**Background**
Machine shops that load machine tools and pass parts between cells need a six-axis industrial robot arm for medium loads. They move it from job to job, and they want the tool's air and signals to arrive with the arm.

**Goals**
- Carry 16 kg, with its centre up to 150 mm ahead of the tool flange and 120 mm off its axis.
- Reach 1,611 mm from the first axis to the wrist centre.
- Turn on its foot through a full circle with no blind sector.
- Bend the wrist ±115°. Roll the forearm and turn the tool ±300° each.
- Move at 140°/s or more on the three main axes, 280°/s on forearm roll and wrist bend, and 550°/s on the tool axis.
- Repeat a position within ±0.1 mm.
- Bring compressed air, 24 V and signals to the flange.
- Cost at most €16,000 to make, without the control cabinet.

**Constraints**
- 800 a year.
- At most 330 kg, with everything that travels with the arm.
- 400 V three-phase; 8.8 kW of installed motor power.
- Existing pedestals have three M20 threads at 120° on a 500 mm circle, with 12 mm locating pins 8.5° beside them. The arm must also stand on a plain concrete floor.
- Tool flange to ISO 9409-1-50-7-M6.
- Lifted by a fork truck with tines of 150 × 50 mm, whose carriage opens to 1,000 mm over the tines.
- If control is lost, a main axis running at full speed with its load must be caught mechanically.
- Two shifts a day at 5 to 45 °C, in dust and splashed coolant (IP54).
- Lubricant is changed with the arm in place.

**Design reasoning**

**What the load asks of each joint**

The flange stands 158 mm ahead of the wrist centre, so the load's centre is 308 mm ahead and 120 mm aside, a lever of 331 mm. That is 16 × 9.81 × 0.331 = 52 N m on axis 5, and on axis 4 when the wrist is bent. Axis 6 sees 16 × 9.81 × 0.12 = 19 N m. Stretched level, I estimate 834 N m on axis 2 and 246 N m on axis 3, to be confirmed by weighing.

The reach is 260 mm from axis 1 to axis 2, a link of 680 mm, and √(670² + 35²) = 671 mm to the wrist centre: 1,611 mm together.

**Three main joints without a counterbalance**

Three minutes of gear play at 1,611 mm is 1.4 mm, so ordinary planetary gearheads are out. I use two-stage cycloidal reducers, whose own bearings carry the links.

- Axis 1: 10 N m × 120 × 0.85 = 1,020 N m. The stretched arm and geared rotor hold about 775 J at 156°/s, equal to 209 kg m², so rated torque brings them to speed in 0.56 s.
- Axis 2: 10 × 121 × 0.85 = 1,028 N m against 834. A counterbalance spring would relieve the motor, but it adds mass and cost that this margin makes unnecessary.
- Axis 3: 3.5 × 121 × 0.85 = 360 N m against 246.

Axes 1 and 2 share one motor and one reducer type, which serves the cost aim. Friction carries their torque. Nine M12 screws of class 12.9 at about 54 kN each, on a radius of 53 mm, hold 9 × 54 × 0.15 × 0.053 = 3.9 kN m against the reducer's peak of 2.45. Hard steel rings under the heads protect the aluminium.

**Wrist motors behind the elbow**

Motors for axes 5 and 6 could sit at the wrist. That moves 7 kg about 0.9 m outward and adds 62 N m to axis 2, a third of its margin. So all three 0.5 kW motors sit at the arm's rear and drive through concentric shafts: a 30 × 24 tube, a 20 × 13 tube and a 10 mm rod. Belts bring in the outer two motors, and strain wave reducers finish each drive.

- Axis 4: 1.6 × 75 × 0.72 = 86 N m against 52 plus the hand's own weight.
- Axis 5: 1.6 × 60.9 × 0.72 = 70 N m against 52 plus the hand's own weight.
- Axis 6: 1.6 × 26.3 × 0.72 = 30 N m against 19.

The rod is the delicate piece. Over its full 764 mm span it would whirl near 2,100 rpm, and it turns at 2,700. Two guides cut the span to 255 mm and lift that speed to over 18,000 rpm. Rod and axis 5 tube together would whirl at over 6,000, and the tube turns at 4,125.

The price is coupling: axis 4 carries the other two shafts round, axis 5 turns axis 6's drive, and the controller must compensate.

**More than a full circle on axis 1**

A fixed stop with two 35 mm buffers, a 14 mm tooth and a 16 mm finger blocks 100 mm of a 250 mm radius. That is 23°, leaving 337°. Instead the finger pushes a slider 40 mm along a rod, which gives ±185°.

All main stops use single-use crash buffers, because they absorb most energy in little length. The energies are estimates, and include what a motor adds over the buffer's stroke if it still pushes at its reducer's peak torque.

- Axis 1: 775 + 2,450 × 25 / 250 = 1,020 J against 1,050.
- Axis 2: 750 + 2,450 × 32 / 126 = 1,372 J against 1,500.
- Axis 3: 182 + 1,030 × 11 / 128 = 271 J against 300.

**Leads past the turning joints**

The pinion occupies the middle of axis 1, so leads cannot pass there, and a slip ring for every motor and resolver core would cost too much. The motor leads lie in two 28 mm conduits that roll round the reducer's pedestal in a U of 107 mm radius. Those of axes 3 to 6 continue through the hollow link arm in a 48 mm conduit.

The tool's air and signals run outside the link arm to a store on the forearm. There a spring draws in up to 450 mm of hose, pulling 30 N at rest and 30 + 0.067 × 450 = 60 N at full stroke.

Plugs, earth bar and resolver board sit in welded boxes on the base's rear. The board reads all six motors, so the joints need no encoders of their own.

**Castings for the body, sheet for the rest**

Base, column, link arm, arm, motor housing, wrist body, swing housing and belt cover are sand-cast in A356. Iron with the same walls would weigh 2.7 times as much. Eight large dies do not pay at 800 a year, while patterns and core boxes do. Sand casting asks for draft, 3 mm of stock on machined faces and even walls: 12 mm in column and link arm, 10 mm in the base drum, 8 mm in the forearm tube.

- Sheet brackets, the connection box, lids and gaskets are laser-cut, some of them folded, with no tools to pay off. The two side boxes are sawn tube.
- Gear housing, sleeve and pulleys are turned from 6061. Belt case and stop block are milled.
- Motor pinions are 16MnCr5, hobbed, hardened and ground.
- The wrist shafts start as ground shaft steel.
- Motors, reducers, bevel gears, belts, bearings, seals, buffers and conduit clamps are bought.

**Floor, pedestal and fork truck**

The base takes the three M20 bolts directly. For concrete, three separate 25 mm plates carry the same threads and locating holes, with two M12 anchors each. They reach 171 mm beyond the bolt, so that they lever less on their anchors. Two plates bolted on the column carry loops with openings of 188 × 84 mm, 834 mm apart between centres. Tines of 150 mm then measure 984 mm over the outside.

**Building and servicing it**

1. Anchor plates, base, cable shelf, oil cap, trailing stop, boxes and axis 1 reducer.
2. Column and its motor, the two fork plates with their loops, then the axis 2 drive and the link arm.
3. Forearm with its reducer and motor.
4. The wrist, built on the bench and pushed in with its shafts. Its long screws pass beside the axis 5 reducer's seat, so that reducer and then the hand follow.
5. Belts, motor housing, wrist motors, hose store and leads.
6. Oil, brake and earth tests, zeroing.

Each gear room has plugs or a drain coupling that can be reached in place. Windows show the two rear belts, and their tension screws turn from the side.

**Check against the brief**

- Payload: met on rated torque except on axis 5, where it isn't shown, with axis 2 resting on an estimate. At full stroke the hose brings axis 6 to 19 + 60 × 0.133 = 27 N m against 30, and axis 5 to 52 + 60 × 0.187 = 63. The hand's own 5 kg, about 70 mm ahead, add 5 × 9.81 × 0.07 = 3 there, some 67 in all against 70. This is why the return spring is so soft: one of 113 N would bring 34 N m on axis 6 and 73 plus the hand on axis 5. Whether it still draws the hose in, and holding the fully offset load there, are to be tested. Axis 5's 5% rests on an assumed efficiency and hand weight; if they prove worse, its belt must speed the shaft up less, for which 330°/s against 280 leaves room.
- Reach: met, 1,611 mm.
- Full circle: met, 370°.
- Wrist bend: ±130° in the bare joint, but **missed with the tool hose fitted**. Toward the hose clamp it stops at 65° until axis 6 has turned the clamp 50° aside. Clamping the hose holder elsewhere on the flange only shifts the blocked tool angles. Question to the buyer: can the programs live with that and with the one-turn limit below, or is a hollow wrist worth its price?
- Roll and tool turn: ±350° each, met singly. The program must keep the two together within one turn, because of the hose.
- Speed: met by gearing at 156, 330 and 615°/s. The motors of axes 1 to 5 then run above their rated 3,000 rpm, axis 4's the fastest at 4,125 of 4,500, so heating over two shifts is to be tested.
- Repeatability, IP54 and the temperature range: to be tested. The life of reducers and bearings in two shifts is to be worked out.
- Tool services: met, air, 24 V and signals reach the flange.
- Mass: 298 of 330 kg with the anchor plates, part of it estimated, so only weighing can show it met.
- Supply: met, 400 V and 2 × 3.1 + 1.1 + 3 × 0.5 = 8.8 kW.
- Pedestal: met, three M20 bolts on 500 mm, with 12 mm locating holes 8.5° beside them.
- Tool flange: met, seven M6 threads and a 6 mm pin hole on 50 mm.
- Fork truck: the tines fit, at 984 of 1,000 mm. The strength of fork plates, loops and bolts is to be worked out.
- Concrete floor: the plates fit, but their anchors are to be tested. Axis 2's peak of 2,450 N m lifts one foot with 2,450 / 0.375 = 6.5 kN. Both anchors stand outside the bolt, 100 mm from the plate's edge, so together they see 6.5 × 171 / 100 = 11 kN. Plates 75 mm shorter would save some 8 kg in all, but bring 6.5 × 96 / 25 = 25 kN. The braked arm's push at shoulder height and the blows of the stops are to be worked out for the anchors too.
- Catching a runaway main axis: to be tested. The estimated energies stay within the buffers, which are then renewed, even if a motor still pushes at its reducer's peak torque, but by only 3 to 10%, so weighed masses must confirm them. Buffers for cut drives alone, of 900, 800 and 220 J, would then miss by 120, 572 and 51 J. **Missed on all three reducers if the motor still pushes at their peak torque**, because the rotor stops through the reducer and adds to it. On axis 1 the rotor holds 175 of the 775 J, so the reducer sees 2.45 + (42 × 0.25 − 2.45) × 175 / 775 = 4.3 kN m against its peak of 2.45, and its nine M12 screws hold only 3.9. On axis 2 the rotor holds 180 of the 550 J of motion, and gravity takes 0.83 kN m of the buffer's torque: 2.45 + (47 × 0.126 − 2.45 − 0.83) × 180 / 550 = 3.3 kN m against 2.45. Axis 3's reducer passes its 1.03 in the same way, by how much is to be worked out. Softer, longer buffers with a lower torque limit in the drives, or larger reducers, must cure this. Lugs, finger, screws and all three reducers are to be worked out for the buffers' blows of 42, 47 and 27.5 kN, which the model doesn't yet allow for.
- Oil change in place: met, with at least two openings to each of the five gear rooms.
- Cost: not costed, and to be priced against €16,000 before release. Shared motors and reducers, sand castings and laser-cut sheet serve it.

Two weak spots remain. Axis 5's soft buffers take only about 20 J, but at 330°/s the load alone brings 0.5 × 16 × 0.331² × 5.76² = 29 J. Stronger ones must replace them, and the wrist must be inspected after a full-speed hit. The hose bends to 116 mm in its store, 2.4 times its diameter, because the store is no wider; its life is to be tested.

The model that follows has no hollow wrist. I hold back its release until the main reducers' overload and axis 5's buffers are put right, the parts that take the buffers' blows are worked out, the cost is priced and the buyer has answered on the wrist.

design.py (build123d, millimetres) builds the pieces and their assembly, and ends with product, the parts list, where each made piece names the folder of its shop programs. Its other words: bodies: what moves as one, the first standing still; joins: how the copies of a body hold; joints: a tree, each at 0 in the pose drawn; stops: copies that meet at the end of a range; couples: gears, screws, belts and cables; springs: their two ends; cables: drawn only; order: each copy with the way it comes from, and how far; show: about six seconds of the product at work; stands: false if it is held, hung or bolted down; mounted: what a wall, door or bench holds; yearly: how many are made in a year; spec: the ratings, loads, sizes and flows of such a product; drives: what moves each axis; tools: tool points with their payload. Part 1 of 6:

FILE: design.py
"""Six-axis industrial arm: 16 kg payload, 1611 mm reach, with anchor plates, forklift pockets and energy supply.

Sizes are in the robot's own frame: x from axis 1 toward the wrist, y to its left, z up from the base's underside.
"""
import math
from bisect import bisect
from collections import defaultdict
from contextlib import contextmanager
from dataclasses import dataclass
from functools import cache
from itertools import accumulate

from build123d import *


# ---------------------------------------------------------------- axes and links
SHOULDER_OUT = 260
SHOULDER_UP = 675
LINK = 680
FOREARM = 670
FOREARM_DROP = 35  # the forearm's axis lies under axis 3
HAND = 158
DISC_UP = 430  # underside of the column
PAYLOAD, PAYLOAD_OUT = 16, 150

# ---------------------------------------------------------------- shop sizes
DRAFT = 1.5
STOCK = 3  # on cast faces that are machined
LEAD = 0.5  # lead-in chamfers
PRESS, BEARING_PRESS, SLIP = 0.03, 0.006, 0.1  # interference of press fits and of bearing seats (k5, K6); play of spigots that centre no gear
BOND, DOWEL_FIT = 0.03, 0.02  # the gap for retaining compound; a dowel's two holes are reamed so much under and over size
CORD, CORD_GROOVE, CORD_DEPTH = 3, 4, 2.4  # O-rings are squeezed by a fifth
THIN_CORD, THIN_GROOVE, THIN_DEPTH = 2, 2.7, 1.6
PITCH = {3: 0.5, 4: 0.7, 5: 0.8, 6: 1, 8: 1.25, 10: 1.5, 12: 1.75, 16: 2, 20: 2.5}
CLEAR = {3: 3.4, 4: 4.5, 5: 5.5, 6: 6.6, 8: 9, 10: 11, 12: 13.5, 20: 22}
HEAD = {3: (5.5, 2.5), 4: (7, 3), 5: (8.5, 4), 6: (10, 5), 8: (13, 6), 10: (16, 8), 12: (18, 10)}  # ISO 4762: head, key
X, Y, Z, ORIGIN = Vector(1, 0, 0), Vector(0, 1, 0), Vector(0, 0, 1), Vector(0, 0, 0)


# ---------------------------------------------------------------- sketching aids
def polar(r, angle):
    return r * math.cos(math.radians(angle)), r * math.sin(math.radians(angle))


def plane(origin, out, across=None):
    """The plane through origin that looks along out."""
    out = Vector(out).normalized()
    across = Vector(across or (Y if abs(out.X) > 0.7 else X))
    return Plane(Vector(origin), across - out * across.dot(out), out)


def around(centre, axis, circle, angles):
    """Points on a pitch circle about a principal axis; angles is a list, or a count for even spacing half a pitch off."""
    if isinstance(angles, int):
        angles = [(k + 0.5) * 360 / angles for k in range(angles)]
    u, v = (Y, Z) if axis.X else (X, Z) if axis.Y else (X, Y)
    return [Vector(centre) + u * a + v * b for a, b in (polar(circle / 2, angle) for angle in angles)]


def outline(corners):
    """A face on XY through corners (x, y); a third number rounds that corner, or chamfers it if negative."""
    ends, edges = [], []
    for before, corner, after in zip([corners[-1], *corners], corners, [*corners[1:], corners[0]]):
        at, size = Vector(*corner[:2]), corner[2] if len(corner) > 2 else 0
        back, on = (Vector(*before[:2]) - at).normalized(), (Vector(*after[:2]) - at).normalized()
        half = math.radians(back.get_angle(on)) / 2
        reach = size / math.tan(half) if size > 0 else -size
        crown = at + (back + on).normalized() * (size / math.sin(half) - size) if size > 0 else None
        ends.append((at + back * reach, crown, at + on * reach))
    for (start, crown, end), following in zip(ends, [*ends[1:], ends[0]]):
        if crown is not None:
            edges.append(Edge.make_three_point_arc(start, crown, end))
        elif (end - start).length > 1e-6:
            edges.append(Edge.make_line(start, end))
        if (following[0] - end).length > 1e-6:
            edges.append(Edge.make_line(end, following[0]))
    face = Face(Wire(edges))
    return face if face.normal_at().Z > 0 else -face


def oblong(x0, x1, y0, y1, r=0):
    return [(x0, y0, r), (x1, y0, r), (x1, y1, r), (x0, y1, r)]


def sleeve(bore, d, z0, z1, lead=0):
    """The half section of a plain ring or rod."""
    return [(bore / 2, z0, -lead if bore else 0), (d / 2, z0, -lead), (d / 2, z1, -lead), (bore / 2, z1, -lead if bore else 0)]


def revolved(profile, at=Plane.XY):
    """A half section (r, z) turned about the plane's normal."""
    return Solid.revolve(Plane(at.origin, at.x_dir, -at.y_dir) * outline(profile), 360, Axis(at.origin, at.z_dir))


def inset_corners(corners, inset):
    """The same outline, moved inward."""
    points = [Vector(*corner[:2]) for corner in corners]
    sense = math.copysign(1, sum(a.cross(b).Z for a, b in zip(points, [*points[1:], points[0]])))
    moved = []
    for before, point, after, corner in zip([points[-1], *points], points, [*points[1:], points[0]], corners):
        a, b = (point - before).normalized(), (after - point).normalized()
        radius = corner[2] if len(corner) > 2 else 0
        moved.append((*tuple(point + Z.cross(a + b) * (sense * inset / (1 + a.dot(b))))[:2], radius and max(radius - math.copysign(inset, sense * a.cross(b).Z), 0.5)))
    return moved


def prism(corners, at, length, draft=0):
    """An outline drawn out from a plane, narrowing by the draft; or a face on XY, drawn out straight."""
    face = corners if isinstance(corners, Face) else outline(corners)
    if not draft:
        return Solid.extrude(at * face, at.z_dir * length)
    far = outline(inset_corners(corners, abs(length) * math.tan(math.radians(draft))))
    return Solid.make_loft([at * face.outer_wire(), at.offset(length) * far.outer_wire()], ruled=True)


def parted(corners, at, below, above, draft=DRAFT):
    """An outline drawn out to both sides of a parting plane, with draft."""
    return prism(corners, at, above, draft).fuse(prism(corners, at, -below, draft))


def folded(a, b, thickness, radius, leg, angle=90, at=Plane.XY):
    """A flange that is folded up from the edge a-b of a sheet on a plane; the sheet lies to the left of a-b."""
    a, b = at.from_local_coords(a), at.from_local_coords(b)
    along = (b - a).normalized()
    section = Plane(a, along.cross(at.z_dir), -along)
    inner, outer, centre = radius, radius + thickness, Vector(0, radius + thickness)
    on_bend = lambda r, turn: centre + Vector(*polar(r, turn - 90))
    tip = Vector(*polar(leg, angle))
    edges = [Edge.make_three_point_arc(*(on_bend(r, turn) for turn in (0, angle / 2, angle))) for r in (inner, outer)]
    ends = [on_bend(inner, angle), on_bend(inner, angle) + tip, on_bend(outer, angle) + tip, on_bend(outer, angle)]
    edges += [Edge.make_line(p, q) for p, q in [*zip(ends, ends[1:]), (on_bend(inner, 0), on_bend(outer, 0))]]
    return Solid.extrude(section * Face(Wire(edges)), b - a)


def strip(line, thickness, radius):
    """The section of a bent strip, as corners, from the corners of its right-hand face."""
    points = [Vector(*p) for p in line]
    ways = [(b - a).normalized() for a, b in zip(points, points[1:])]
    right, left = [], []
    for point, before, after in zip(points, [ways[0], *ways], [*ways, ways[-1]]):
        turn, inward = before.cross(after).Z, Z.cross(before + after) / (1 + before.dot(after))
        sizes = (0, 0) if abs(turn) < 1e-6 else (radius + thickness, radius) if turn > 0 else (radius, radius + thickness)
        right.append((point.X, point.Y, sizes[0]))
        left.append((*tuple(point + inward * thickness)[:2], sizes[1]))
    return right + left[::-1]


def egg(r0, r1, length):
    """Two circles, at the origin and length along x, and their tangents."""
    side = math.degrees(math.acos((r0 - r1) / length))
    on = lambda r, x, angle: Vector(x, 0) + Vector(*polar(r, angle))
    return Face(Wire([Edge.make_three_point_arc(on(r1, length, -side), on(r1, length, 0), on(r1, length, side)), Edge.make_line(on(r1, length, side), on(r0, 0, side)),
                      Edge.make_three_point_arc(on(r0, 0, side), on(r0, 0, 180), on(r0, 0, -side)), Edge.make_line(on(r0, 0, -side), on(r1, length, -side))]))


def sector(r0, r1, a0, a1):
    arcs = [Edge.make_three_point_arc(*(polar(r, a) for a in turn)) for r, turn in ((r1, (a0, (a0 + a1) / 2, a1)), (r0, (a1, (a0 + a1) / 2, a0)))]
    return Face(Wire([arcs[0], Edge.make_line(polar(r1, a1), polar(r0, a1)), arcs[1], Edge.make_line(polar(r0, a0), polar(r1, a0))]))


def gate_cut(r, middle, half):
    """Where a casting's gate is milled off a round wall."""
    face = sector(r - 1, r + 40, middle - half, middle + half)
    return face.fillet_2d(11, face.vertices())


def swung(corners, angle, centre=(0, 0)):
    """Corners turned about the origin, then moved to centre."""
    c, s = polar(1, angle)
    return [(centre[0] + c * x - s * y, centre[1] + s * x + c * y, *rest) for x, y, *rest in corners]


def side(y=0):
    """The side view at y: x forward, z up, looking at the link arm's side."""
    return Plane.XZ.offset(-y)


def involute_gear(module, teeth, backlash=0.06, phase=0):
    """The section of a 20 degree spur gear, with a tooth at the angle phase."""
    pitch, base = module * teeth / 2, module * teeth / 2 * math.cos(math.radians(20))
    root, tip = pitch - 1.25 * module, pitch + module
    unwound = lambda r: math.sqrt(max(r * r / base / base - 1, 0)) - math.acos(min(base / r, 1))
    half = lambda r: math.degrees((math.pi * module / 2 - backlash) / 2 / pitch + unwound(pitch) - unwound(r))
    foot = root + 0.4 * module
    flank = [(root, half(foot) + math.degrees(0.3 * module / root)), (foot, half(foot)), *((r, half(r)) for r in (pitch - 0.4 * module, pitch, pitch + 0.5 * module, tip))]
    edges = []
    for k in range(teeth):
        middle = phase + k * 360 / teeth
        up, down = ([polar(r, middle + way * a) for r, a in flank] for way in (-1, 1))
        edges += [Edge.make_spline(up), Edge.make_line(up[-1], down[-1]), Edge.make_spline(down[::-1]), Edge.make_line(down[0], polar(root, middle + 360 / teeth - flank[0][1]))]
    return Face(Wire(edges))


# ---------------------------------------------------------------- machined features; out points from the face to the tool
@dataclass
class Holes:
    """Holes from mouths at spots. kind: plain, tap or ream. sink: diameter and height of a counterbore above the mouth."""
    name: str
    spots: list
    out: Vector
    d: float
    depth: float
    kind: str = "plain"
    through: bool = False
    sink: tuple = ()
    pitch: float = 0

    def __post_init__(self):
        self.spots = [Vector(spot) for spot in self.spots]
        self.pitch = self.pitch or PITCH.get(self.d, 0)
        self.core = round(self.d - {"tap": self.pitch, "ream": 0.2 if self.d < 13 else 0.5, "plain": 0}[self.kind] + 0.001, 1)
        self.drilled = self.depth + (0 if self.through else {"tap": 3 * self.pitch, "ream": 1.5, "plain": 0}[self.kind])

    def cutters(self):
        r, core = self.d / 2, self.core / 2
        top = [(0, self.sink[1]), (self.sink[0] / 2, self.sink[1]), (self.sink[0] / 2, 0), (r, 0)] if self.sink else [(0, 0), (r, 0)]
        pilot = [(core, -self.depth), (core, -self.drilled)] if self.kind != "plain" else []
        end = [(0, -self.depth)] if self.through else [*pilot, (0, -self.drilled - core / math.tan(math.radians(59)))]
        return [revolved([*top, (r, -self.depth), *end], plane(spot, self.out)) for spot in self.spots]

    def threads(self):
        return [{"male": False, "d": self.d, "pitch": self.pitch, "from": spot, "to": spot - self.out * self.depth} for spot in self.spots if self.kind == "tap"]


def tapped(name, spots, out, d, depth, through=False, **more):
    return Holes(name, spots, out, d, depth, "tap", through, **more)


def clearance(name, spots, out, screw, depth, sink=0):
    """Through holes for screws whose heads bear at spots, sunk so deep."""
    return Holes(name, spots, out, CLEAR[screw], depth, through=True, sink=(HEAD[screw][0] + (1 if screw < 8 else 2), sink) if sink else ())


@dataclass
class Seat:
    """A round face, bore or spigot: all within d and outside spigot is cleared from floor up to height."""
    name: str
    floor: Vector
    out: Vector
    d: float
    height: float
    spigot: float = 0
    lead: float = 0
    fit: bool = False

    def cutters(self):
        r, inner, h, c = self.d / 2, self.spigot / 2, self.height, self.lead
        wall = [(r, h - c), (r + c, h)] if c and not inner else [(r, h)]
        boss = [(inner - c, h), (inner, h - c)] if c and inner else [(inner, h)]
        return [revolved([(inner, 0), (r, 0), *wall, *boss], plane(self.floor, self.out))]


@dataclass
class Pocket:
    """A flat, pocket or window: the outline, on the plane of its floor, is cleared up to height."""
    name: str
    at: Plane
    corners: list
    height: float

    @property
    def out(self):
        return self.at.z_dir

    def cutters(self):
        return [prism(self.corners, self.at, self.height)]


def machine(features):
    """Cuts the features from the part that is being built."""
    for feature in features:
        add(feature.cutters(), mode=Mode.SUBTRACT)


def cut_holes(spots, out, d, depth):
    """Plain round holes through sheet."""
    add([Solid.make_cylinder(d / 2, depth, plane(spot, -out)) for spot in spots], mode=Mode.SUBTRACT)


def set_screw(spot, out, depth, d=4):
    return tapped("set screw", [spot], out, d, depth, through=True)


def oil_plug(spot, out, depth):
    return tapped("oil plug", [spot], out, 10, depth, through=True, pitch=1)


OIL_WAY = 7


def oil_port(name, spot, out, depth, sink=0):
    """A plug's thread, and the passage that goes on from it to the oil room."""
    return {name: tapped("oil plug", [spot], out, 10, 11, pitch=1, sink=(14, sink) if sink else ()), f"{name} way": Holes("oil way", [spot], out, OIL_WAY, depth, through=True)}


def dowel_holes(spots, out, d, depth, tight, through=False):
    return Holes("dowels", spots, out, d + (-DOWEL_FIT if tight else DOWEL_FIT), depth, "ream", through)


def earth_stud(*spots, out, depth=12, through=False):
    """The face round it is masked from the paint."""
    return tapped("earth screw", spots, out, 8, depth, through)


def thin_groove(face, out, bore):
    """For a thin O-ring between two faces."""
    return Seat("O-ring groove", face - out * THIN_DEPTH, out, bore + THIN_CORD + THIN_GROOVE, THIN_DEPTH, spigot=bore + THIN_CORD - THIN_GROOVE)


def notch(spot, out):
    """The notch that a zeroing cartridge feels."""
    return Holes("zeroing notch", [spot], out, 3, 0.6)


def cartridge(spot, out, depth, sink=0):
    return tapped("zeroing cartridge", [spot], out, 8, depth, through=True, sink=(15, sink) if sink else ())


# ---------------------------------------------------------------- motors and reducers (bought)
@dataclass(frozen=True)
class Motor:
    name: str
    side: float
    corner: float
    length: float
    flange: float
    pilot: float
    circle: float
    screw: int
    shaft: float
    shaft_length: float
    key: float
    torque: float
    grams: float


MOTOR_NAME = "AC servomotor {} kW 400 V {} N m at 3000 rpm, 4500 rpm at most, with 24 V brake {} N m, resolver and thermal protector"
BIG_MOTOR = Motor(MOTOR_NAME.format(3.1, 10, 22), 156, 40, 199, 14, 130, 190, 10, 24, 36, 8, 10, 17000)
ELBOW_MOTOR = Motor(MOTOR_NAME.format(1.1, 3.5, 7), 126, 32, 188, 12, 110, 152, 8, 19, 30, 6, 3.5, 10000)
WRIST_MOTOR = Motor(MOTOR_NAME.format(0.5, 1.6, 3), 72, 17, 181, 8, 60, 88, 5, 14, 30, 5, 1.6, 3500)


@dataclass(frozen=True)
class Cycloidal:
    """A two-stage reducer along z: spur wheels at 0, the case from start, its flange (screw heads at flange_to), the output face at length."""
    rated: float
    peak: float
    length: float
    start: float
    body: float
    flange: float
    flange_from: float
    flange_to: float
    rim_to: float
    case_circle: float
    case_screw: int
    output: float
    output_circle: float
    output_screw: int
    module: float
    pin_circle: float
    pin: float
    throw: float
    crank: float
    dowel_circle: float
    grams: float

    @property
    def ring_at(self):
        """The middle of the O-ring's groove round the case."""
        return (self.start + self.flange_from) / 2


BIG_GEAR = Cycloidal(1225, 2450, 80, 10, 190, 222, 28, 46, 46, 206, 8, 160, 106, 12, 1.25, 152, 6, 1.3, 30, 136, 13900)
ELBOW_GEAR = Cycloidal(412, 1030, 65, 8, 136, 160, 22, 37, 58, 148, 6, 112, 76, 8, 1, 112, 4, 0.9, 22, 100, 6300)
PINS, PINION_TEETH, PLANET_TEETH = 40, 18, 54
CASE_SCREWS = 12
OUTPUT_ANGLES = [post + step for post in (30, 150, 270) for step in (-24, 0, 24)]
CRANK_ANGLES = (90, 210, 330)
SPIGOT = 6  # how deep a reducer's output sits in the next link
FACE_RING, PRESSURE_RING = 50, 3  # the O-ring on that face; the hard ring under the heads of its screws
OUTPUT_DOWEL, OUTPUT_DOWEL_IN, OUTPUT_DOWEL_ANGLE = (6, 16), 11, 270  # it clocks the link; so much of it stands in the reducer, between two planet wheels, where an anvil backs the carrier
DOWEL_SLOT = (8, 6.05)  # the link's slot for it, along and across the radius
VENT_AT, VENT_RING = Vector(0, 72, 0), 8  # an oil way through the big reducer's output, and the bore of its O-ring

SHAFT_COLLAR = 4  # from a motor's flange to its shaft's shoulder
CLAMP_UP, CLAMP_WIDTH, CLAMP_SCREWS, CLAMP_GRIP, CONDUIT = 38, 22, 13, 6, 48
STAR_SEAT = CONDUIT + 0.5  # the bore of a clamp, and of each seat for a cable star
PILLAR, SHORT_PILLAR = 80, 25


def motor_screws(motor, face, axis, out, name="motor screws"):
    return tapped(name, around(face, axis, motor.circle, 4), out, motor.screw, 2 * motor.screw + 1)


def face_groove(face, out):
    """For the O-ring between a reducer's output and the next link, inside the screws."""
    return Seat("O-ring groove", face - out * CORD_DEPTH, out, FACE_RING + CORD + CORD_GROOVE, CORD_DEPTH, spigot=FACE_RING + CORD - CORD_GROOVE)


def output_dowel(gear):
    """The hole in a reducer's output for the dowel that clocks the next link."""
    return dowel_holes(around(Z * gear.length, Z, gear.dowel_circle, [OUTPUT_DOWEL_ANGLE]), Z, OUTPUT_DOWEL[0], OUTPUT_DOWEL_IN, True)


def dowel_slot(gear, face, out):
    """A link's slot for that dowel. It points at the axis: its flanks clock the link, and the spigot alone centres it."""
    spot, = around(face, out, gear.dowel_circle, [OUTPUT_DOWEL_ANGLE])
    (long, wide), depth = (size / 2 for size in DOWEL_SLOT), OUTPUT_DOWEL[1] - OUTPUT_DOWEL_IN + 1
    return Pocket("dowel slot", plane(spot - out * depth, out, spot - face), oblong(-long, long, -wide, wide, wide), depth)


def vent_recess(spot, out):
    return Seat("O-ring recess", spot - out * THIN_DEPTH, out, VENT_RING + 2 * THIN_CORD, THIN_DEPTH)


def pressure_ring(gear, half):
    with BuildPart() as ring:
        with BuildSketch():
            Circle(gear.output_circle / 2 + half)
            Circle(gear.output_circle / 2 - half, mode=Mode.SUBTRACT)
            with Locations(around(ORIGIN, Z, gear.output_circle, OUTPUT_ANGLES)):
                Circle(CLEAR[gear.output_screw] / 2, mode=Mode.SUBTRACT)
        extrude(amount=PRESSURE_RING)
    return ring.part


def make_big_pressure_ring():
    return pressure_ring(BIG_GEAR, 10.5)


def make_elbow_pressure_ring():
    return pressure_ring(ELBOW_GEAR, 10)


def radial(angle):
    return Vector(*polar(1, angle), 0)


def clamp_spots(foot, across):
    return [Vector(foot) + across * way * CLAMP_SCREWS for way in (1, -1)]


# ---------------------------------------------------------------- base
FEET = (0, 120, 240)
FOOT_CIRCLE, FOOT_PIN_ANGLE, FOOT_PIN, PIN_SLEEVE = 500, 8.5, 12, 16
FLANGE_R, FLANGE_WAIST, FLANGE_ARC, FLANGE_BEVEL = 282, 224, 600, 10
FLANGE_UNDER, FLANGE_PARTING, FLANGE_TOP = 3, 9, 30
DRUM_R, DRUM_TOP, DRUM_WALL = 217, DISC_UP - 4, 10
RECESS_R, RECESS_LIP, RECESS_FILLET, RECESS_TOP = 177, 18, 38, 86
DUCT_FRONT, DUCT_HALF, DUCT_TOP, DUCT_DRAFT = -20, 137, 98, 4
DUCT_STEP_AT, DUCT_STEP = -172, 3  # its roof steps up toward the connection box
FLOOR = 13
A1_GEAR_AT = DISC_UP + SPIGOT - BIG_GEAR.length
PEDESTAL_R, PEDESTAL_TOP = 117, A1_GEAR_AT + BIG_GEAR.flange_from
OIL_CAP_AT = A1_GEAR_AT - 14
RIB_ANGLES, RIB, RIB_TOP = (0, 60, 120, 240, 300), 10, 155
BOX_RIB_X, BOX_RIB_Y, BOX_SCREW_Z = -219, 103, (135, 305)
STOP_AT, STOP_PAD, STOP_LOW = Vector(216, 0, 380), 66, 56  # the trailing stop's back face at the height of its rod, half the pad's width, and its depth under the rod
STOP_SCREWS = [(0, y, -44) for y in (-52, -18, 18, 52)]
A1_ZERO = Vector(*polar(202, 55), 0)
DRUM_WINDOW = oblong(-78, 78, 128, 296, 20)
LOOP_SHELF, LOOP_SHELF_R, LOOP_SHELF_ANGLES, LOOP_SHELF_FLAT = 3, (120, 197), (-145, 140), 190  # the harness rolls on it
LOOP_SHELF_SCREWS = around(Z * RIB_TOP, Z, 256, RIB_ANGLES)
# The motor leads pass axis 1 in two conduits of 28, side by side, between a twin clamp on the shelf and one under the column
LOOP_SLEEVE, TWIN, TWIN_PITCH, TWIN_GRIP, TWIN_R = 28, (40, 73, 36), 37, 25, 158
MOTOR_LOOP_FROM, TOOL_LOOP_FROM = 225, 160  # the angles of the two loops' clamps
LOOP_START_SCREWS = clamp_spots(radial(MOTOR_LOOP_FROM) * TWIN_R + Z * RIB_TOP, radial(MOTOR_LOOP_FROM + 90))
TOOL_CLAMP = radial(TOOL_LOOP_FROM) * PEDESTAL_R + Z * 237
DRAIN_OUT, DRAIN_Z, DRAIN_WAY, BASE_EARTH = radial(106), 132, 17, Vector(-PEDESTAL_R, 0, 142)
DRAIN_AT = DRAIN_OUT * (DRUM_R - 1.5) + Z * DRAIN_Z


def base_footprint(inset=0):
    """The three-lobed foot: a circle that two shallow arcs cut."""
    with BuildSketch() as foot:
        Circle(FLANGE_R - inset)
        for angle in (60, -60):
            with Locations(polar(FLANGE_WAIST - FLANGE_ARC, angle)):
                Circle(FLANGE_ARC - inset, mode=Mode.INTERSECT)
    return foot.face()


def base_underside(wall=0):
    """The round recess and the cable duct under the base, or their outsides with a wall."""
    r, top = RECESS_R + wall, RECESS_TOP + wall
    lip = [(r + 2, FLANGE_UNDER, RECESS_LIP), (r + 22, FLANGE_UNDER), (r + 20, -30)] if not wall else [(r + 2, -30)]
    duct = parted(oblong(-FLANGE_R - 20, DUCT_FRONT + wall, -DUCT_HALF - wall, DUCT_HALF + wall, 8 + wall), Plane.XY.offset(FLANGE_PARTING), 36, DUCT_TOP + (wall or DUCT_STEP) - FLANGE_PARTING, DUCT_DRAFT)
    step = prism(oblong(DUCT_STEP_AT, DRUM_R, -DRUM_R, DRUM_R), Plane.XY.offset(DUCT_TOP + DUCT_STEP), -DUCT_STEP, DUCT_DRAFT)
    return [revolved([(0, -30), (0, top), (r - 1, top, RECESS_FILLET + wall), *lip]), duct if wall else duct - step]


@cache
def base_rooms():
    """The cable room round the pedestal, and the pedestal's hollow."""
    seat, top = BIG_GEAR.body / 2, DRUM_TOP + STOCK
    wall = DRUM_R - DRUM_WALL
    with BuildPart() as rooms:
        add(revolved([(0, FLANGE_TOP), (wall, FLANGE_TOP, 5), (wall - 7, top - 36), (wall - 12, top - 22), (wall - 12, top), (0, top)]))
        add(prism(oblong(170, STOP_AT.X - 1, 4 - STOP_PAD, STOP_PAD - 4, 4), Plane.XY.offset(FLANGE_TOP), STOP_AT.Z - STOP_LOW - FLANGE_TOP - 14, 1.05))  # keeps the wall even behind the stop's pad
        add(base_underside(FLOOR), mode=Mode.SUBTRACT)
        add(prism(oblong(STOP_AT.X - 24, STOP_AT.X + 20, -STOP_PAD, STOP_PAD, 6), Plane.XY.offset(STOP_AT.Z - STOP_LOW), 24), mode=Mode.SUBTRACT)
        add(revolved([(PEDESTAL_R - 12, FLANGE_TOP), (PEDESTAL_R, FLANGE_TOP), (PEDESTAL_R, PEDESTAL_TOP + STOCK), (seat - STOCK, PEDESTAL_TOP + STOCK),
                      (seat - STOCK, OIL_CAP_AT + STOCK), (seat - 6, OIL_CAP_AT + STOCK), (seat - 6, OIL_CAP_AT - 8), (PEDESTAL_R - 12, OIL_CAP_AT - 50, 20)]), mode=Mode.SUBTRACT)
        for angle in RIB_ANGLES:
            rib = [(PEDESTAL_R - 4, FLANGE_UNDER), (DRUM_R, FLANGE_UNDER), (DRUM_R, RIB_TOP), (PEDESTAL_R - 4, RIB_TOP)]
            add(prism(rib, Plane.XZ.rotated((0, 0, angle)).offset(-RIB / 2), RIB), mode=Mode.SUBTRACT)
        add(prism(oblong(-DRAIN_WAY, DRAIN_WAY, -DRAIN_WAY, DRAIN_WAY), plane(DRAIN_OUT * (PEDESTAL_R - 22) + Z * DRAIN_Z, DRAIN_OUT, Z), 30))  # the drain hose leaves the pedestal
    return rooms.part


@cache
def base_outside():
    top, lean = DRUM_TOP + STOCK, math.tan(math.radians(1.05))
    with BuildPart() as base:
        loft([Plane.XY.offset(z) * base_footprint(inset) for z, inset in ((FLANGE_UNDER, FLANGE_BEVEL), (FLANGE_PARTING, 0), (FLANGE_TOP, 0.7))], ruled=True)
        add(revolved([(0, FLANGE_PARTING), (DRUM_R + 4, FLANGE_PARTING), (DRUM_R + 4, FLANGE_TOP), (DRUM_R, FLANGE_TOP + 4), (DRUM_R - top * lean, top), (0, top)]))
        for angle in FEET:
            add(prism(oblong(222, 268, -40, 52, 10), Plane.XY.rotated((0, 0, angle)).offset(FLANGE_UNDER), -FLANGE_UNDER - STOCK, 5))
        for side in (1, -1):  # ribs that carry the connection box
            add(prism(oblong(BOX_RIB_X - STOCK - 6, -170, side * BOX_RIB_Y - 15, side * BOX_RIB_Y + 15, 7), Plane.XY.offset(FLANGE_TOP), BOX_SCREW_Z[1] - 15, 1.05))
        add(prism(oblong(185, STOP_AT.X + STOCK + 6, -STOP_PAD - 6, STOP_PAD + 6, 8), Plane.XY.offset(FLANGE_TOP), STOP_AT.Z - FLANGE_TOP + 14, 1.05))  # pad of the trailing stop
    return base.part


@cache
def base_casting():
    return base_outside() - base_underside() - base_rooms()


FOOT_BOLTS = around(ORIGIN, Z, FOOT_CIRCLE, FEET)
BASE = dict(
    {f"foot {a}": Pocket("foot", plane(ORIGIN, -Z), [(x, -y) for x, y, _ in swung(oblong(190, 320, -90, 100), a)], 10) for a in FEET},
    bolts=Holes("holding bolts", FOOT_BOLTS, -Z, 24, FLANGE_TOP, through=True),
    sleeves=Holes("locating holes", around(Z * 8, Z, FOOT_CIRCLE, [a + FOOT_PIN_ANGLE for a in FEET]), -Z, FOOT_PIN, FLANGE_TOP - 8, through=True, sink=(PIN_SLEEVE, 9)),
    **{f"washer {k}": Seat("washer seat", spot + Z * (FLANGE_TOP - 2), Z, 39, 4) for k, spot in enumerate(FOOT_BOLTS)},
    rim=Seat("rim", Z * DRUM_TOP, Z, 2 * DRUM_R + 40, 10),
    throat=Seat("rim bore, clear of the leads", Z * (DRUM_TOP - 36), Z, 398, 36),
    face=Seat("reducer face", Z * PEDESTAL_TOP, Z, 2 * PEDESTAL_R + 30, 10),
    pilot=Seat("reducer pilot", Z * OIL_CAP_AT, Z, BIG_GEAR.body, PEDESTAL_TOP - OIL_CAP_AT, lead=1, fit=True),
    gear=tapped("reducer screws", around(Z * PEDESTAL_TOP, Z, BIG_GEAR.case_circle, CASE_SCREWS), Z, BIG_GEAR.case_screw, 19),
    zero=notch(A1_ZERO + Z * DRUM_TOP, Z),
    **{f"rib {y}": Pocket("box rib", plane(X * BOX_RIB_X, -X), oblong(y - 32, y + 32, -350, -65), 15) for y in (BOX_RIB_Y, -BOX_RIB_Y)},
    window=Pocket("cable window", plane(X * -180, -X, -Y), DRUM_WINDOW, 45),
    lead_way=Pocket("lead way", plane(X * -180, -X, -Y), oblong(-150, -50, 155, 285, 20), 45),
    lead_window=Pocket("lead window", plane(X * -168, -X, -Y), oblong(-102, -50, 155, 285, 20), 45),
    box=tapped("box screws", [(BOX_RIB_X, y, z) for y in (BOX_RIB_Y, -BOX_RIB_Y) for z in BOX_SCREW_Z], -X, 6, 15),
    pad=Pocket("stop pad", plane(STOP_AT - Z * (STOP_LOW + 1), Z), oblong(0, 45, -100, 100, 11), STOP_LOW + 26),
    gate=Pocket("gate", plane(Z * (FLANGE_PARTING - 3), Z), gate_cut(FLANGE_R, 0, 10), FLANGE_TOP),
)
BASE_JIG = dict(
    clamp=tapped("clamp screws", clamp_spots(TOOL_CLAMP, Z), radial(TOOL_LOOP_FROM), 6, 12.5, through=True),
    drain=tapped("drain coupling", [DRAIN_AT], DRAIN_OUT, 20, 13, through=True, pitch=1.5),
    earth=earth_stud(BASE_EARTH, out=-X, depth=12.5, through=True),
    shelf=tapped("shelf screws", LOOP_SHELF_SCREWS, Z, 5, 11),
    stop=tapped("stop screws", [STOP_AT + Vector(spot) for spot in STOP_SCREWS], X, 12, 24, through=True),
)


def make_base():
    with BuildPart() as base:
        add(base_casting())
        machine([*BASE.values(), *BASE_JIG.values()])
    return base.part


def make_loop_shelf():
    """Lies on the ribs, open toward the cable window; its flat passes the stop's boss."""
    with BuildPart() as shelf:
        with BuildSketch():
            add(sector(*LOOP_SHELF_R, *LOOP_SHELF_ANGLES))
            add(outline(oblong(LOOP_SHELF_FLAT, DRUM_R, -DRUM_R, DRUM_R)), mode=Mode.SUBTRACT)
            for spots, screw in ((LOOP_SHELF_SCREWS, 5), (LOOP_START_SCREWS, 6)):
                with Locations([(spot.X, spot.Y) for spot in spots]):
                    Circle(CLEAR[screw] / 2, mode=Mode.SUBTRACT)
        extrude(amount=LOOP_SHELF)
    return shelf.part


PLATE, PLATE_IN, PLATE_OUT, PLATE_HALF, PLATE_CORNER = 25, 54, 171, 85, 15  # far out, so that a lifted foot levers less on the anchors
ANCHOR_SPOTS = [Vector(71, y, 0) for y in (60, -60)]
ANCHOR_PLATE = dict(
    anchors=Holes("anchor holes", ANCHOR_SPOTS, Z, 14, PLATE, through=True),
    bolt=tapped("holding bolt", [ORIGIN], Z, 20, PLATE, through=True),
    sleeve=Holes("locating hole", around((-FOOT_CIRCLE / 2, 0, -8), Z, FOOT_CIRCLE, [FOOT_PIN_ANGLE]), Z, FOOT_PIN, PLATE - 8, through=True, sink=(PIN_SLEEVE, 9)),
)


def anchor_plate_blank():
    with BuildPart() as plate:
        with BuildSketch():
            add(outline([(-PLATE_IN, -PLATE_HALF), (PLATE_OUT, -PLATE_HALF, -PLATE_CORNER), (PLATE_OUT, PLATE_HALF, -PLATE_CORNER), (-PLATE_IN, PLATE_HALF)]))
        extrude(amount=-PLATE)
    return plate.part


def make_anchor_plate():
    with BuildPart() as plate:
        add(anchor_plate_blank())
        machine(ANCHOR_PLATE.values())
    return plate.part


def turned(profile, features=()):
    """A turned piece from its half section, with what is drilled and milled afterwards."""
    with BuildPart() as part:
        with BuildSketch(Plane.XZ):
            add(outline(profile))
        revolve(axis=Axis.Z)
        machine(features)
    return part.part


# The oil cap closes the reducer's underside and lies between it and a shoulder; a hose leads from its middle to the drain
OIL_CAP_R, OIL_CAP_HEIGHT, OIL_CAP_FLOOR, OIL_RING_AT = BIG_GEAR.body / 2 - 0.05, A1_GEAR_AT + BIG_GEAR.start - OIL_CAP_AT - 0.3, 10, 14


def ring_groove(r, bore, z):
    """The corners of an O-ring's groove, upward along a wall of radius r that sits in a bore."""
    low, high, root = z - CORD_GROOVE / 2, z + CORD_GROOVE / 2, bore / 2 - CORD_DEPTH
    return [(r, low), (root, low), (root, high), (r, high)]


OIL_CAP = [(0, 0), (OIL_CAP_R, 0, -1), *ring_groove(OIL_CAP_R, BIG_GEAR.body, OIL_RING_AT), (OIL_CAP_R, OIL_CAP_HEIGHT, -LEAD), (87, OIL_CAP_HEIGHT, -LEAD), (87, OIL_CAP_FLOOR), (0, OIL_CAP_FLOOR)]
OIL_CAP_DRAIN = tapped("hose nipple", [ORIGIN], -Z, 10, OIL_CAP_FLOOR + 2, pitch=1)


def make_oil_cap():
    return turned(OIL_CAP, [OIL_CAP_DRAIN])


# Trailing stop: the column's finger pushes a slider along a rod, which lets axis 1 go on to 185 degrees
# At full speed the stretched arm with its payload brings 600 J and the geared rotor 175 J; a motor that still pushes at the reducer's peak torque adds 245 J. A crash buffer takes 1050 J, with 42 kN over 25 mm, and is then renewed.
# The two buffers ride on the slider's hubs, which guide it over 40 mm against the finger's blow, 21 mm above the rod.
STOP_TRAVEL, STOP_BUFFER, STOP_ROD, STOP_WEB, STOP_EAR, STOP_FLOOR = 40, 35, 25, 16, 10, (25, 32)
SLIDER, SLIDER_BODY, SLIDER_LONG, SLIDER_HUB, SLIDER_TOOTH = 36, 20, 40, 30, (32, 14, 35.5)
STOP_ROD_OUT, STOP_INSIDE = STOP_WEB + SLIDER / 2 + 0.2, STOP_TRAVEL + SLIDER_BODY / 2 + STOP_BUFFER
STOP_HALF, STOP_FRONT = STOP_INSIDE + STOP_EAR, STOP_ROD_OUT + 20  # travel and stroke lie in one line, so the ears stand 10 beyond the anchor plate
STOP_BRACKET = dict(
    screws=clearance("screw holes", [Vector(spot) + X * STOP_WEB for spot in STOP_SCREWS], X, 12, STOP_WEB),
    lock=set_screw((STOP_FRONT, STOP_HALF - STOP_EAR / 2, 0), X, STOP_FRONT - STOP_ROD_OUT - STOP_ROD / 2 + 1, 5),
    **{f"seat {way}": Holes("rod seat", [(STOP_ROD_OUT, way * STOP_HALF, 0)], Y * way, STOP_ROD, STOP_EAR, "ream", True) for way in (1, -1)},
)


def stop_bracket_blank():
    """A web with two ears for the rod, and a floor that braces them."""
    top, (floor, under) = SLIDER / 2, STOP_FLOOR
    with BuildPart() as bracket:
        with BuildSketch(Plane.YZ):
            add(outline(oblong(-STOP_HALF, STOP_HALF, -STOP_LOW, top)))
        extrude(amount=STOP_WEB)
        with BuildSketch(Plane.YZ):
            add(outline([(-STOP_HALF, -under), (STOP_HALF, -under), (STOP_HALF, top), (STOP_INSIDE, top), (STOP_INSIDE, -floor, 6.5), (-STOP_INSIDE, -floor, 6.5), (-STOP_INSIDE, top), (-STOP_HALF, top)]))
        extrude(amount=STOP_FRONT)
    return bracket.part


def make_stop_bracket():
    with BuildPart() as bracket:
        add(stop_bracket_blank())
        machine(STOP_BRACKET.values())
    return bracket.part


STOP_SLIDER = dict(
    {f"hub {way}": Seat("hub", Y * way * SLIDER_BODY / 2, Y * way, 80, (SLIDER_LONG - SLIDER_BODY) / 2, spigot=SLIDER_HUB, lead=LEAD, fit=True) for way in (1, -1)},
    rod=Holes("rod bore", [Y * SLIDER_LONG / 2], Y, STOP_ROD, SLIDER_LONG, "ream", True),
)


def stop_slider_blank():
    with BuildPart() as slider:
        with BuildSketch():
            RectangleRounded(SLIDER, SLIDER_LONG, 1)
        extrude(amount=SLIDER / 2, both=True)
        with BuildSketch():
            RectangleRounded(*SLIDER_TOOTH[:2], 2)
        extrude(amount=SLIDER_TOOTH[2])
    return slider.part


def make_stop_slider():
    with BuildPart() as slider:
        add(stop_slider_blank())
        machine(STOP_SLIDER.values())
    return slider.part


# Connection box with the resolver board, and a box on each side of it.
# Its corners are welded shut and a bulkhead is welded in, so that board and sockets lie in closed rooms; all leads leave them through seals
BOX_SHEET, BOX_BEND, BOX_HALF, BOX_BOTTOM, BOX_TOP, BOX_BULKHEAD = 2, 2, 136, 94, 340, 3
BOX_BACK, BOX_SIDE_END, WELD_GAP = -291, -172, 0.1
BOX_MIDDLE = sum(BOX_SCREW_Z) / 2
LID_HALF, LID_HIGH, LID = 115, 100, 3
LID_GASKET, LID_WASHER = 2, (6.4, 12, 1.6)  # washers in the gasket's holes stop its squeeze at a fifth
BOX_OPENING = oblong(-90, 90, -70, 70, 8)
BOX_SCREWS, BOX_KEY_WAY = [(y, z - BOX_MIDDLE) for y in (BOX_RIB_Y, -BOX_RIB_Y) for z in BOX_SCREW_Z], 12  # the lid's gasket covers the holes that they go in by
LID_SCREWS, CLINCH_NUT = [*((y, z) for y in (78, -78) for z in (85, -85)), (BOX_RIB_Y, 0), (-BOX_RIB_Y, 0)], (8.7, 11, 0.9, 4)  # shank and body, across and long
POWER_SEAL, SIGNAL_SEAL, SIGNAL_SEAL_Z, BOARD_Z = (144, 32), (126, 24), 156, 233
PLUG_BOX = dict(w=220, h=45, wall=4, r=6)  # rectangular tube
SUPPLY_BOX = dict(w=160, h=110, wall=3, r=9)
PLUG_BOX_AT, PLUG_BOX_LONG = Vector(-194.5, BOX_HALF, BOX_MIDDLE), 68
SUPPLY_BOX_AT, SUPPLY_BOX_LONG = Vector(BOX_BACK + SUPPLY_BOX["h"] / 2, -BOX_HALF, BOX_MIDDLE), 89


POWER_SEAL_AT = plane((PLUG_BOX_AT.X, BOX_HALF - BOX_SHEET, BOX_MIDDLE), Y, Z)
SIGNAL_SEAL_AT = plane((BOX_RIB_X, 0, SIGNAL_SEAL_Z), -X)


def seal_window(size, more=0):
    long, wide = size[0] / 2 + more, size[1] / 2 + more
    return oblong(-long, long, -wide, wide, 5 + more)


def make_connection_box():
    back, edge = plane((BOX_BACK, 0, 0), X), BOX_SHEET + BOX_BEND
    y, z0, z1 = BOX_HALF - edge, BOX_BOTTOM + edge, BOX_TOP - edge
    with BuildPart() as box:
        with BuildSketch(back):
            add(outline(oblong(-y, y, z0, z1)))
            with Locations((0, BOX_MIDDLE)):
                add(outline(BOX_OPENING), mode=Mode.SUBTRACT)
                for spots, d in ((LID_SCREWS, CLINCH_NUT[0]), (BOX_SCREWS, BOX_KEY_WAY)):
                    with Locations(spots):
                        Circle(d / 2, mode=Mode.SUBTRACT)
        extrude(amount=BOX_SHEET)
        for a, b in (((-y, z0), (y, z0)), ((y, z0), (y, z1)), ((y, z1), (-y, z1)), ((-y, z1), (-y, z0))):
            add(folded(a, b, BOX_SHEET, BOX_BEND, BOX_SIDE_END - BOX_BACK - edge, at=back))
        wing = BOX_BEND - WELD_GAP  # the walls meet corner to corner
        for z in (BOX_BOTTOM, BOX_TOP - BOX_SHEET):
            add(prism(oblong(BOX_BACK + edge, BOX_SIDE_END, -y - wing, y + wing), Plane.XY.offset(z), BOX_SHEET))
        for wall in (BOX_HALF, BOX_SHEET - BOX_HALF):
            add(prism(oblong(BOX_BACK + edge, BOX_SIDE_END, z0 - wing, z1 + wing), side(wall), BOX_SHEET))
        for z, r in ((BOX_BOTTOM, DRUM_R), (BOX_TOP - BOX_SHEET, DRUM_R - 4)):  # floor and roof follow the drum
            add(Solid.make_cylinder(r, BOX_SHEET, Plane.XY.offset(z)), mode=Mode.SUBTRACT)
        add(prism(seal_window(POWER_SEAL), POWER_SEAL_AT, BOX_SHEET), mode=Mode.SUBTRACT)
        add(prism(oblong(BOX_BACK + 10, BOX_RIB_X - 10, BOX_MIDDLE - 60, BOX_MIDDLE + 60, 8), side(-BOX_HALF), -BOX_SHEET), mode=Mode.SUBTRACT)
    return box.part


BOARD_HOLES = [(x, y) for x in (-72, 0, 72) for y in (-47, 47)]


def make_box_bulkhead():
    """Screwed to the base's ribs, it holds the box and carries the board."""
    half, inset = BOX_HALF - BOX_SHEET - WELD_GAP / 2, BOX_SHEET + WELD_GAP / 2
    with BuildPart() as bulkhead:
        with BuildSketch():
            add(outline(oblong(-half, half, BOX_BOTTOM + inset, BOX_TOP - inset)))
            with Locations((0, SIGNAL_SEAL_Z)):
                add(outline(seal_window(SIGNAL_SEAL)), mode=Mode.SUBTRACT)
            for z, spots, d in ((BOX_MIDDLE, BOX_SCREWS, CLEAR[6]), (BOARD_Z, BOARD_HOLES, 4.2)):
                with Locations([(u, z + v) for u, v in spots]):
                    Circle(d / 2, mode=Mode.SUBTRACT)
        extrude(amount=BOX_BULKHEAD)
    return bulkhead.part


def lid_sheet(thickness, hole):
    with BuildPart() as lid:
        with BuildSketch():
            RectangleRounded(2 * LID_HALF, 2 * LID_HIGH, 6)
            with Locations(LID_SCREWS):
                Circle(hole / 2, mode=Mode.SUBTRACT)
        extrude(amount=thickness)
    return lid.part


def make_box_lid():
    return lid_sheet(LID, CLEAR[6])


def make_lid_gasket():
    with BuildPart() as gasket:
        add(lid_sheet(LID_GASKET, LID_WASHER[1]))
        add(prism(BOX_OPENING, Plane.XY, LID_GASKET), mode=Mode.SUBTRACT)
    return gasket.part


def box_tube(tube, length):
    """A length of rectangular tube along z, its width along x."""
    with BuildPart() as box:
        with BuildSketch():
            RectangleRounded(tube["w"], tube["h"], tube["r"])
            RectangleRounded(tube["w"] - 2 * tube["wall"], tube["h"] - 2 * tube["wall"], tube["r"] - tube["wall"], mode=Mode.SUBTRACT)
        extrude(amount=length)
    return box.part


# Both tubes lie with their back wall toward -y of their own frame
MOTOR_SOCKET_AT, DATA_SOCKET_AT = Vector(-20, -PLUG_BOX["h"] / 2, 37.5), Vector(57, -PLUG_BOX["h"] / 2, 37.5)
MOTOR_SOCKET_SCREWS = [(x, y) for x in (-41.5, 41.5) for y in (-16, 16)]  # size 10B: holes 83 x 32, cut-out 65 x 35
# The plug box opens at its end: a cap and a gasket are screwed to a welded frame, and spacers stop the gasket's squeeze at a fifth
PLUG_FRAME, PLUG_CAP, PLUG_TAB, PLUG_SPACER = 4, 3, 6.5, (4.3, 7, 1.6)
PLUG_CAP_SCREWS = [(x, y) for x in (-102, -34, 34, 102) for y in (-15.5, 15.5)]
PLUG_FRAME_THREADS = tapped("cap screws", [(x, y, PLUG_FRAME) for x, y in PLUG_CAP_SCREWS], Z, 4, PLUG_FRAME, through=True)
# Earth bar and brake terminals lie just under the cap, one to each side of the socket's insert, and are worked from there
EARTH_BAR, EARTH_BAR_SCREWS, EARTH_TERMINALS, BRAKE_TERMINALS = (62, 12, 8), (-27, 27), [5 * k for k in range(-4, 5)], [6.5 * k for k in range(-3, 4)]
EARTH_BAR_AT, BRAKE_BLOCK_AT = (Vector(way * 68, PLUG_BOX["h"] / 2 - PLUG_BOX["wall"] - EARTH_BAR[1] / 2, 52) for way in (1, -1))

BAR_THREADS = tapped("fixing screws", [(x, EARTH_BAR[1] / 2, EARTH_BAR[2] / 2) for x in EARTH_BAR_SCREWS], Y, 4, EARTH_BAR[1], through=True)
PLUG_BOX_CUTS = dict(
    window=Pocket("motor socket window", plane(MOTOR_SOCKET_AT + Y * 5, -Y), oblong(-32.5, 32.5, -17.5, 17.5, 4.5), 6),
    bars=clearance("screws of earth bar and brake terminals", [at + spot + Y * PLUG_BOX["wall"] for at in (EARTH_BAR_AT, BRAKE_BLOCK_AT) for spot in BAR_THREADS.spots], Y, 4, PLUG_BOX["wall"]),
    screws=tapped("motor socket screws", [MOTOR_SOCKET_AT + Vector(x, 0, z) for x, z in MOTOR_SOCKET_SCREWS], -Y, 4, PLUG_BOX["wall"], through=True),
    data=tapped("data socket", [DATA_SOCKET_AT], -Y, 20, PLUG_BOX["wall"], through=True, pitch=1.5),
)
AIR_SOCKET_AT, TOOL_SOCKET_AT = Vector(-35, -SUPPLY_BOX["h"] / 2, 27), Vector(25, -SUPPLY_BOX["h"] / 2, 46)
SUPPLY_BOX_CUTS = dict(sockets=tapped("supply sockets", [AIR_SOCKET_AT, TOOL_SOCKET_AT], -Y, 20, SUPPLY_BOX["wall"], through=True, pitch=1.5))


def make_plug_box():
    with BuildPart() as box:
        add(box_tube(PLUG_BOX, PLUG_BOX_LONG))
        machine(PLUG_BOX_CUTS.values())
    return box.part


def make_supply_box():
    with BuildPart() as box:
        add(box_tube(SUPPLY_BOX, SUPPLY_BOX_LONG))
        machine(SUPPLY_BOX_CUTS.values())
    return box.part


def box_cap(tube, thickness, holes=(), d=0):
    with BuildPart() as cap:
        with BuildSketch():
            RectangleRounded(tube["w"], tube["h"], tube["r"])
        extrude(amount=thickness)
        if holes:
            cut_holes(holes, -Z, d, thickness)
    return cap.part


def plug_frame_blank():
    """As open as the tube, but for a tab at each screw."""
    wall = PLUG_BOX["wall"]
    with BuildPart() as frame:
        add(box_cap(PLUG_BOX, PLUG_FRAME))
        with BuildSketch() as opening:
            Rectangle(PLUG_BOX["w"] - 2 * wall, PLUG_BOX["h"] - 2 * wall)
            with Locations(PLUG_CAP_SCREWS):
                Circle(PLUG_TAB, mode=Mode.SUBTRACT)
            fillet(opening.vertices(), 2)
        extrude(amount=PLUG_FRAME, mode=Mode.SUBTRACT)
    return frame.part


def make_plug_box_frame():
    with BuildPart() as frame:
        add(plug_frame_blank())
        machine([PLUG_FRAME_THREADS])
    return frame.part


def make_plug_box_gasket():
    with BuildPart() as gasket:
        add(box_cap(PLUG_BOX, LID_GASKET, PLUG_CAP_SCREWS, PLUG_SPACER[1]))
        with BuildSketch():
            SlotOverall(PLUG_BOX["w"] - 20, 16)
        extrude(amount=LID_GASKET, mode=Mode.SUBTRACT)
    return gasket.part


def make_plug_box_cap():
    return box_cap(PLUG_BOX, PLUG_CAP, PLUG_CAP_SCREWS, CLEAR[4])


def make_supply_box_cap():
    return box_cap(SUPPLY_BOX, BOX_SHEET)


BOARD, BOARD_CORNER, BOARD_HOLE, BOARD_STANDOFF = (160, 110, 1.6), 3, 3.2, 10
BOARD_RESOLVER_PLUGS, BOARD_DATA_PLUG = [(x, -38) for x in (-55, -33, -11, 11, 33, 55)], (48, 40)


def make_resolver_board():
    with BuildPart() as board:
        with BuildSketch():
            RectangleRounded(*BOARD[:2], BOARD_CORNER)
            with Locations(BOARD_HOLES):
                Circle(BOARD_HOLE / 2, mode=Mode.SUBTRACT)
        extrude(amount=BOARD[2])
    return board.part


# ---------------------------------------------------------------- rotating column; origin on axis 1, in the disc's underside
DISC_R, DISC, DISC_SEAT = 270, 22, 16
WELL_R, RING_R, WELL_FLOOR, WELL_SEAT = 113, 145, 40, 98
A1_HEADS, A1_SEAL, A2_SEAL_Y = 21, (38, 52, 7), 26
A2_AT = Vector(SHOULDER_OUT, 0, SHOULDER_UP - DISC_UP)
HEAD_R, HEAD_FACE, HEAD_BACK, A2_MOTOR_Y, A2_OUTPUT_Y = 133, -67, 20, 50, -91
A2_GEAR_Y = A2_OUTPUT_Y + BIG_GEAR.length
COLUMN_WALL = 12
COLUMN_BACK = [(-170, 8), (-170, 54), (-12, 128, 300), (55, 185, 200), (128, 305, 160), (215, 372, 120), (330, 350), (352, 172), (252, 84, 110), (236, 8)]
HUMP_R, HUMP_FROM, HUMP_TO, HUMP_TOP, HUMP_MOUTH = 217, 22, 160, 92, Vector(-178, 0, 54)
# At full speed the stretched arm with its payload brings 370 J to a stop of axis 2, the geared rotor 180 J, and gravity up to 200 J more along the buffer's stroke.
# A motor that still pushes at the reducer's peak torque adds 620 J. A crash buffer takes 1500 J, with 47 kN over 32 mm, and is then renewed
A2_RANGE, A2_BUFFER, A2_BUFFER_R, A2_BUFFER_Y = (-65, 125), (25, 45), 126, -83
A2_BUFFER_LEAN, A2_BUFFER_BACK = 21, 26  # each lies along its circle at this angle from the link arm; its seat is so far behind that place
# Axis 3 has crash buffers too, each sunk in the stop block: 300 J, with 27.5 kN over 11 mm
BUFFER, BUFFER_D, BUFFER_SUNK = 12, 30, 4  # each stands so far out of the block
FINGER_IN, FINGER_Y, FINGER = -230, 8.5, 17
FINGER_SEAT, FINGER_FOOT, FINGER_FOOT_X, FINGER_FOOT_HALF = 1.5, 14, (-264, -212), 50
FINGER_SCREWS = [Vector(-221, y, FINGER_SEAT) for y in (38, -38)]
A2_ZERO_Y, A2_ZERO_FLAT, A2_ZERO_RIB = -77, 138.5, (145, 154)  # the cartridge stands in a rib that reaches over the link arm's lug
A1_VENT_Z, COLUMN_EARTHS = 30, [Vector(-12, y, DISC_SEAT) for y in (-188, -208)]
FORK_CENTRE = Vector(-10.5, -0.5, 0)
DISC_RECESS, DISC_RECESS_FLOOR = [(-295, 26), (-237, 26, 20), (-214, 99, 11), (-280, 129)], 18
FLANK_PAD, FLANK_PAD_END = oblong(64, 134, 8, 29, 4), -161
FORK_EDGE = [(-200.5, 526), (-200.5, 295, 8), (-130.5, 166.5, 4), (-90.5, 166.5, 4), (-56.5, 285.5, 3), (80.5, 285.5, 3), (80.5, 194, 4), (87.5, 185.5, 4), (130.5, 185.5, 4), (180.5, 299, 8), (180.5, 526)]
FORK_BOLTS = [(-110.5, 221.5), (-110.5, 185.5), (110.5, 205.5)]
FORK_SEATS = [[(-199, 280), (-134, 163, 11), (-87, 163, 11), (-50, 290)], [(77, 290), (77, 182, 11), (134, 182, 11), (180, 290)]]
INNER_CLAMP, OUTER_CLAMP, CLAMP_STRIP, CLAMP_STEP = Vector(-46, -203, 0), Vector(-42, -305, 0), 4, 28
CLAMP_STRIP_SCREWS = [(-53, -238, DISC_SEAT), (-37, -238, DISC_SEAT)]
SLOT_STAR, HUMP_STAR, OUTLET_STAR = radial(225.8) * 176.5 + Z * 2, radial(152) * 173 - Z * 2, Vector(160, 28, 92)  # where each cable star begins
LOOP_END_ANGLE = 260
CLIP_ANGLES, CLIP_R, CLIP_BORE, CLIP_BAND, CLIP_SCREW = (185, 120, 55), 131, 19, (15, 2), 19  # three clips hold the leads of axes 1 and 2 under the disc, clear of the loop
COVER_R, COVER_ANGLES, COVER_SEAT = (152, 268), (182, 214), 17
COVER_SCREWS = [Vector(*polar(r, a), COVER_SEAT) for r, a in ((256, 187), (256, 209), (214, 198))]


def column_plan(inset=0):
    """The ring round the motor well, and the flanks that narrow from it to the head."""
    r = RING_R - inset
    with BuildSketch() as plan:
        with BuildLine():
            ring = ThreePointArc(polar(r, -52), (-r, 0), polar(r, 30))
            left = JernArc(ring @ 1, ring % 1, 70 + inset, 56)
            right = JernArc(ring @ 0, -(ring % 0), 300 + inset, -36)
            Polyline(left @ 1, left @ 1 + (left % 1) * 230, right @ 1 + (right % 1) * 150, right @ 1)
        make_face()
    return plan.face()


def a2_stop_lug(angle, way, from_y, to_y, reach, heel_reach):
    """A lug on the head that backs the whole end of a buffer, one degree past the range; its long heel follows the head's wall."""
    face, heel = A2_BUFFER[1] - A2_BUFFER_BACK, 40
    corners = [(113.5, face, 2), (reach, face, 2), (*polar(reach + 6, 23), 110), (*polar(heel_reach, heel), 5), (*polar(116, heel), 3), (*polar(120, 25), 90)]
    corners = inset_corners([(x, way * y, r) for x, y, r in corners], (A2_BUFFER_Y - from_y) * math.tan(math.radians(1.1)))
    return prism(swung(corners, 90 - angle + way * (1 + A2_BUFFER_LEAN), (A2_AT.X, A2_AT.Z)), side(from_y), from_y - to_y, 1.1)


def hump(wall=0):
    """The hood on the disc that the energy conduit leaves."""
    end = [(HUMP_FROM + wall - 28, 10), (HUMP_TO - wall + 2, 10), (HUMP_TO - wall, HUMP_TOP - 22 - wall, 14 - wall), (HUMP_FROM + wall, HUMP_TOP - wall, 9 - wall)]
    plan = [(-230, -20), (-62 - wall, -20), (-68 - wall, 180), (-230, 180)]
    return prism(end, Plane.YZ, -230) & Solid.make_cylinder(HUMP_R - wall, HUMP_TOP) & prism(plan, Plane.XY, HUMP_TOP)


@cache
def column_outside():
    roof = DISC - DISC_R * math.tan(math.radians(1.1))
    with BuildPart() as saddle:
        extrude(column_plan(), 400, Z)
        add(parted(COLUMN_BACK, side(), 150, 150), mode=Mode.INTERSECT)
        fillet([edge for edge in saddle.edges() if edge.bounding_box().max.Z > 40 and edge.bounding_box().size.X > 0.5 and not edge.bounding_box().size.Y < 1e-3
                and any(abs(face.normal_at().Z) < 1e-6 for face in saddle.faces() if edge in face.edges())], 8)
    with BuildPart() as column:
        add(prism([(-DISC_R, 0), (DISC_R, 0), (DISC_R, roof), (0, DISC), (-DISC_R, roof)], Plane.YZ.offset(-DISC_R), 2 * DISC_R))
        Cylinder(DISC_R, 2 * DISC, mode=Mode.INTERSECT)
        add([saddle.part, hump(), prism(FLANK_PAD, side(), -FLANK_PAD_END, 1.1)])
        add(revolved([(0, 0), (142, 0), (144, 70), (0, 70)], plane(A2_AT + Y * (HEAD_FACE + 2), -Y)), mode=Mode.SUBTRACT)  # room for the link arm's buffers
        add(prism(oblong(80, 150, 262, 340), side(HEAD_FACE + 2), 70, -DRAFT), mode=Mode.SUBTRACT)
        add(revolved([(0, -29), (86, -29), (HEAD_R - 0.6, -HEAD_BACK, 8), (HEAD_R, 0), (HEAD_R - 1.8, -HEAD_FACE, 4), (0, -HEAD_FACE)], plane(A2_AT, -Y)))
        half = BIG_MOTOR.side / 2 + 2
        add(prism(oblong(A2_AT.X - half, A2_AT.X + half, A2_AT.Z - half, A2_AT.Z + half, 10), side(12), 12 - A2_MOTOR_Y - STOCK, DRAFT))
        add([a2_stop_lug(A2_RANGE[0], 1, HEAD_FACE + 6, -108, 145, 149), a2_stop_lug(A2_RANGE[1], -1, 0, -97, 141, 136)])
        under, top = (A2_AT.Z + r for r in A2_ZERO_RIB)
        add(prism(oblong(A2_AT.X - 12, A2_AT.X + 12, A2_AT.Z + HEAD_R - 8, top + STOCK + 2, 3), side(), 10 - A2_ZERO_Y, 1.1))
        add(prism(oblong(A2_AT.X - 20, A2_AT.X + 20, A2_AT.Z + HEAD_R - 12, under), side(HEAD_FACE), 25, -1.1), mode=Mode.SUBTRACT)
    return column.part


def column_well():
    return revolved([(0, 25), (BIG_MOTOR.pilot / 2 - STOCK, 25), (BIG_MOTOR.pilot / 2 - STOCK, WELL_FLOOR + STOCK), (WELL_SEAT - 4, WELL_FLOOR + STOCK), (WELL_SEAT, WELL_FLOOR - 2),
                     (WELL_R, WELL_FLOOR - 2), (WELL_R, 330), (0, 330)])


def head_room():
    """The seat of the reducer, and the oil room behind it."""
    seat, face = BIG_GEAR.body / 2 - STOCK, BIG_GEAR.flange_from - A2_GEAR_Y + STOCK
    return revolved([(0, -21), (70, -21), (119, -8, 4), (119, 7, 4), (seat, 10.5), (seat, face), (BIG_GEAR.flange / 2 + 3, face), (BIG_GEAR.flange / 2 + 4, -HEAD_FACE + 1), (0, -HEAD_FACE + 1)], plane(A2_AT, -Y))
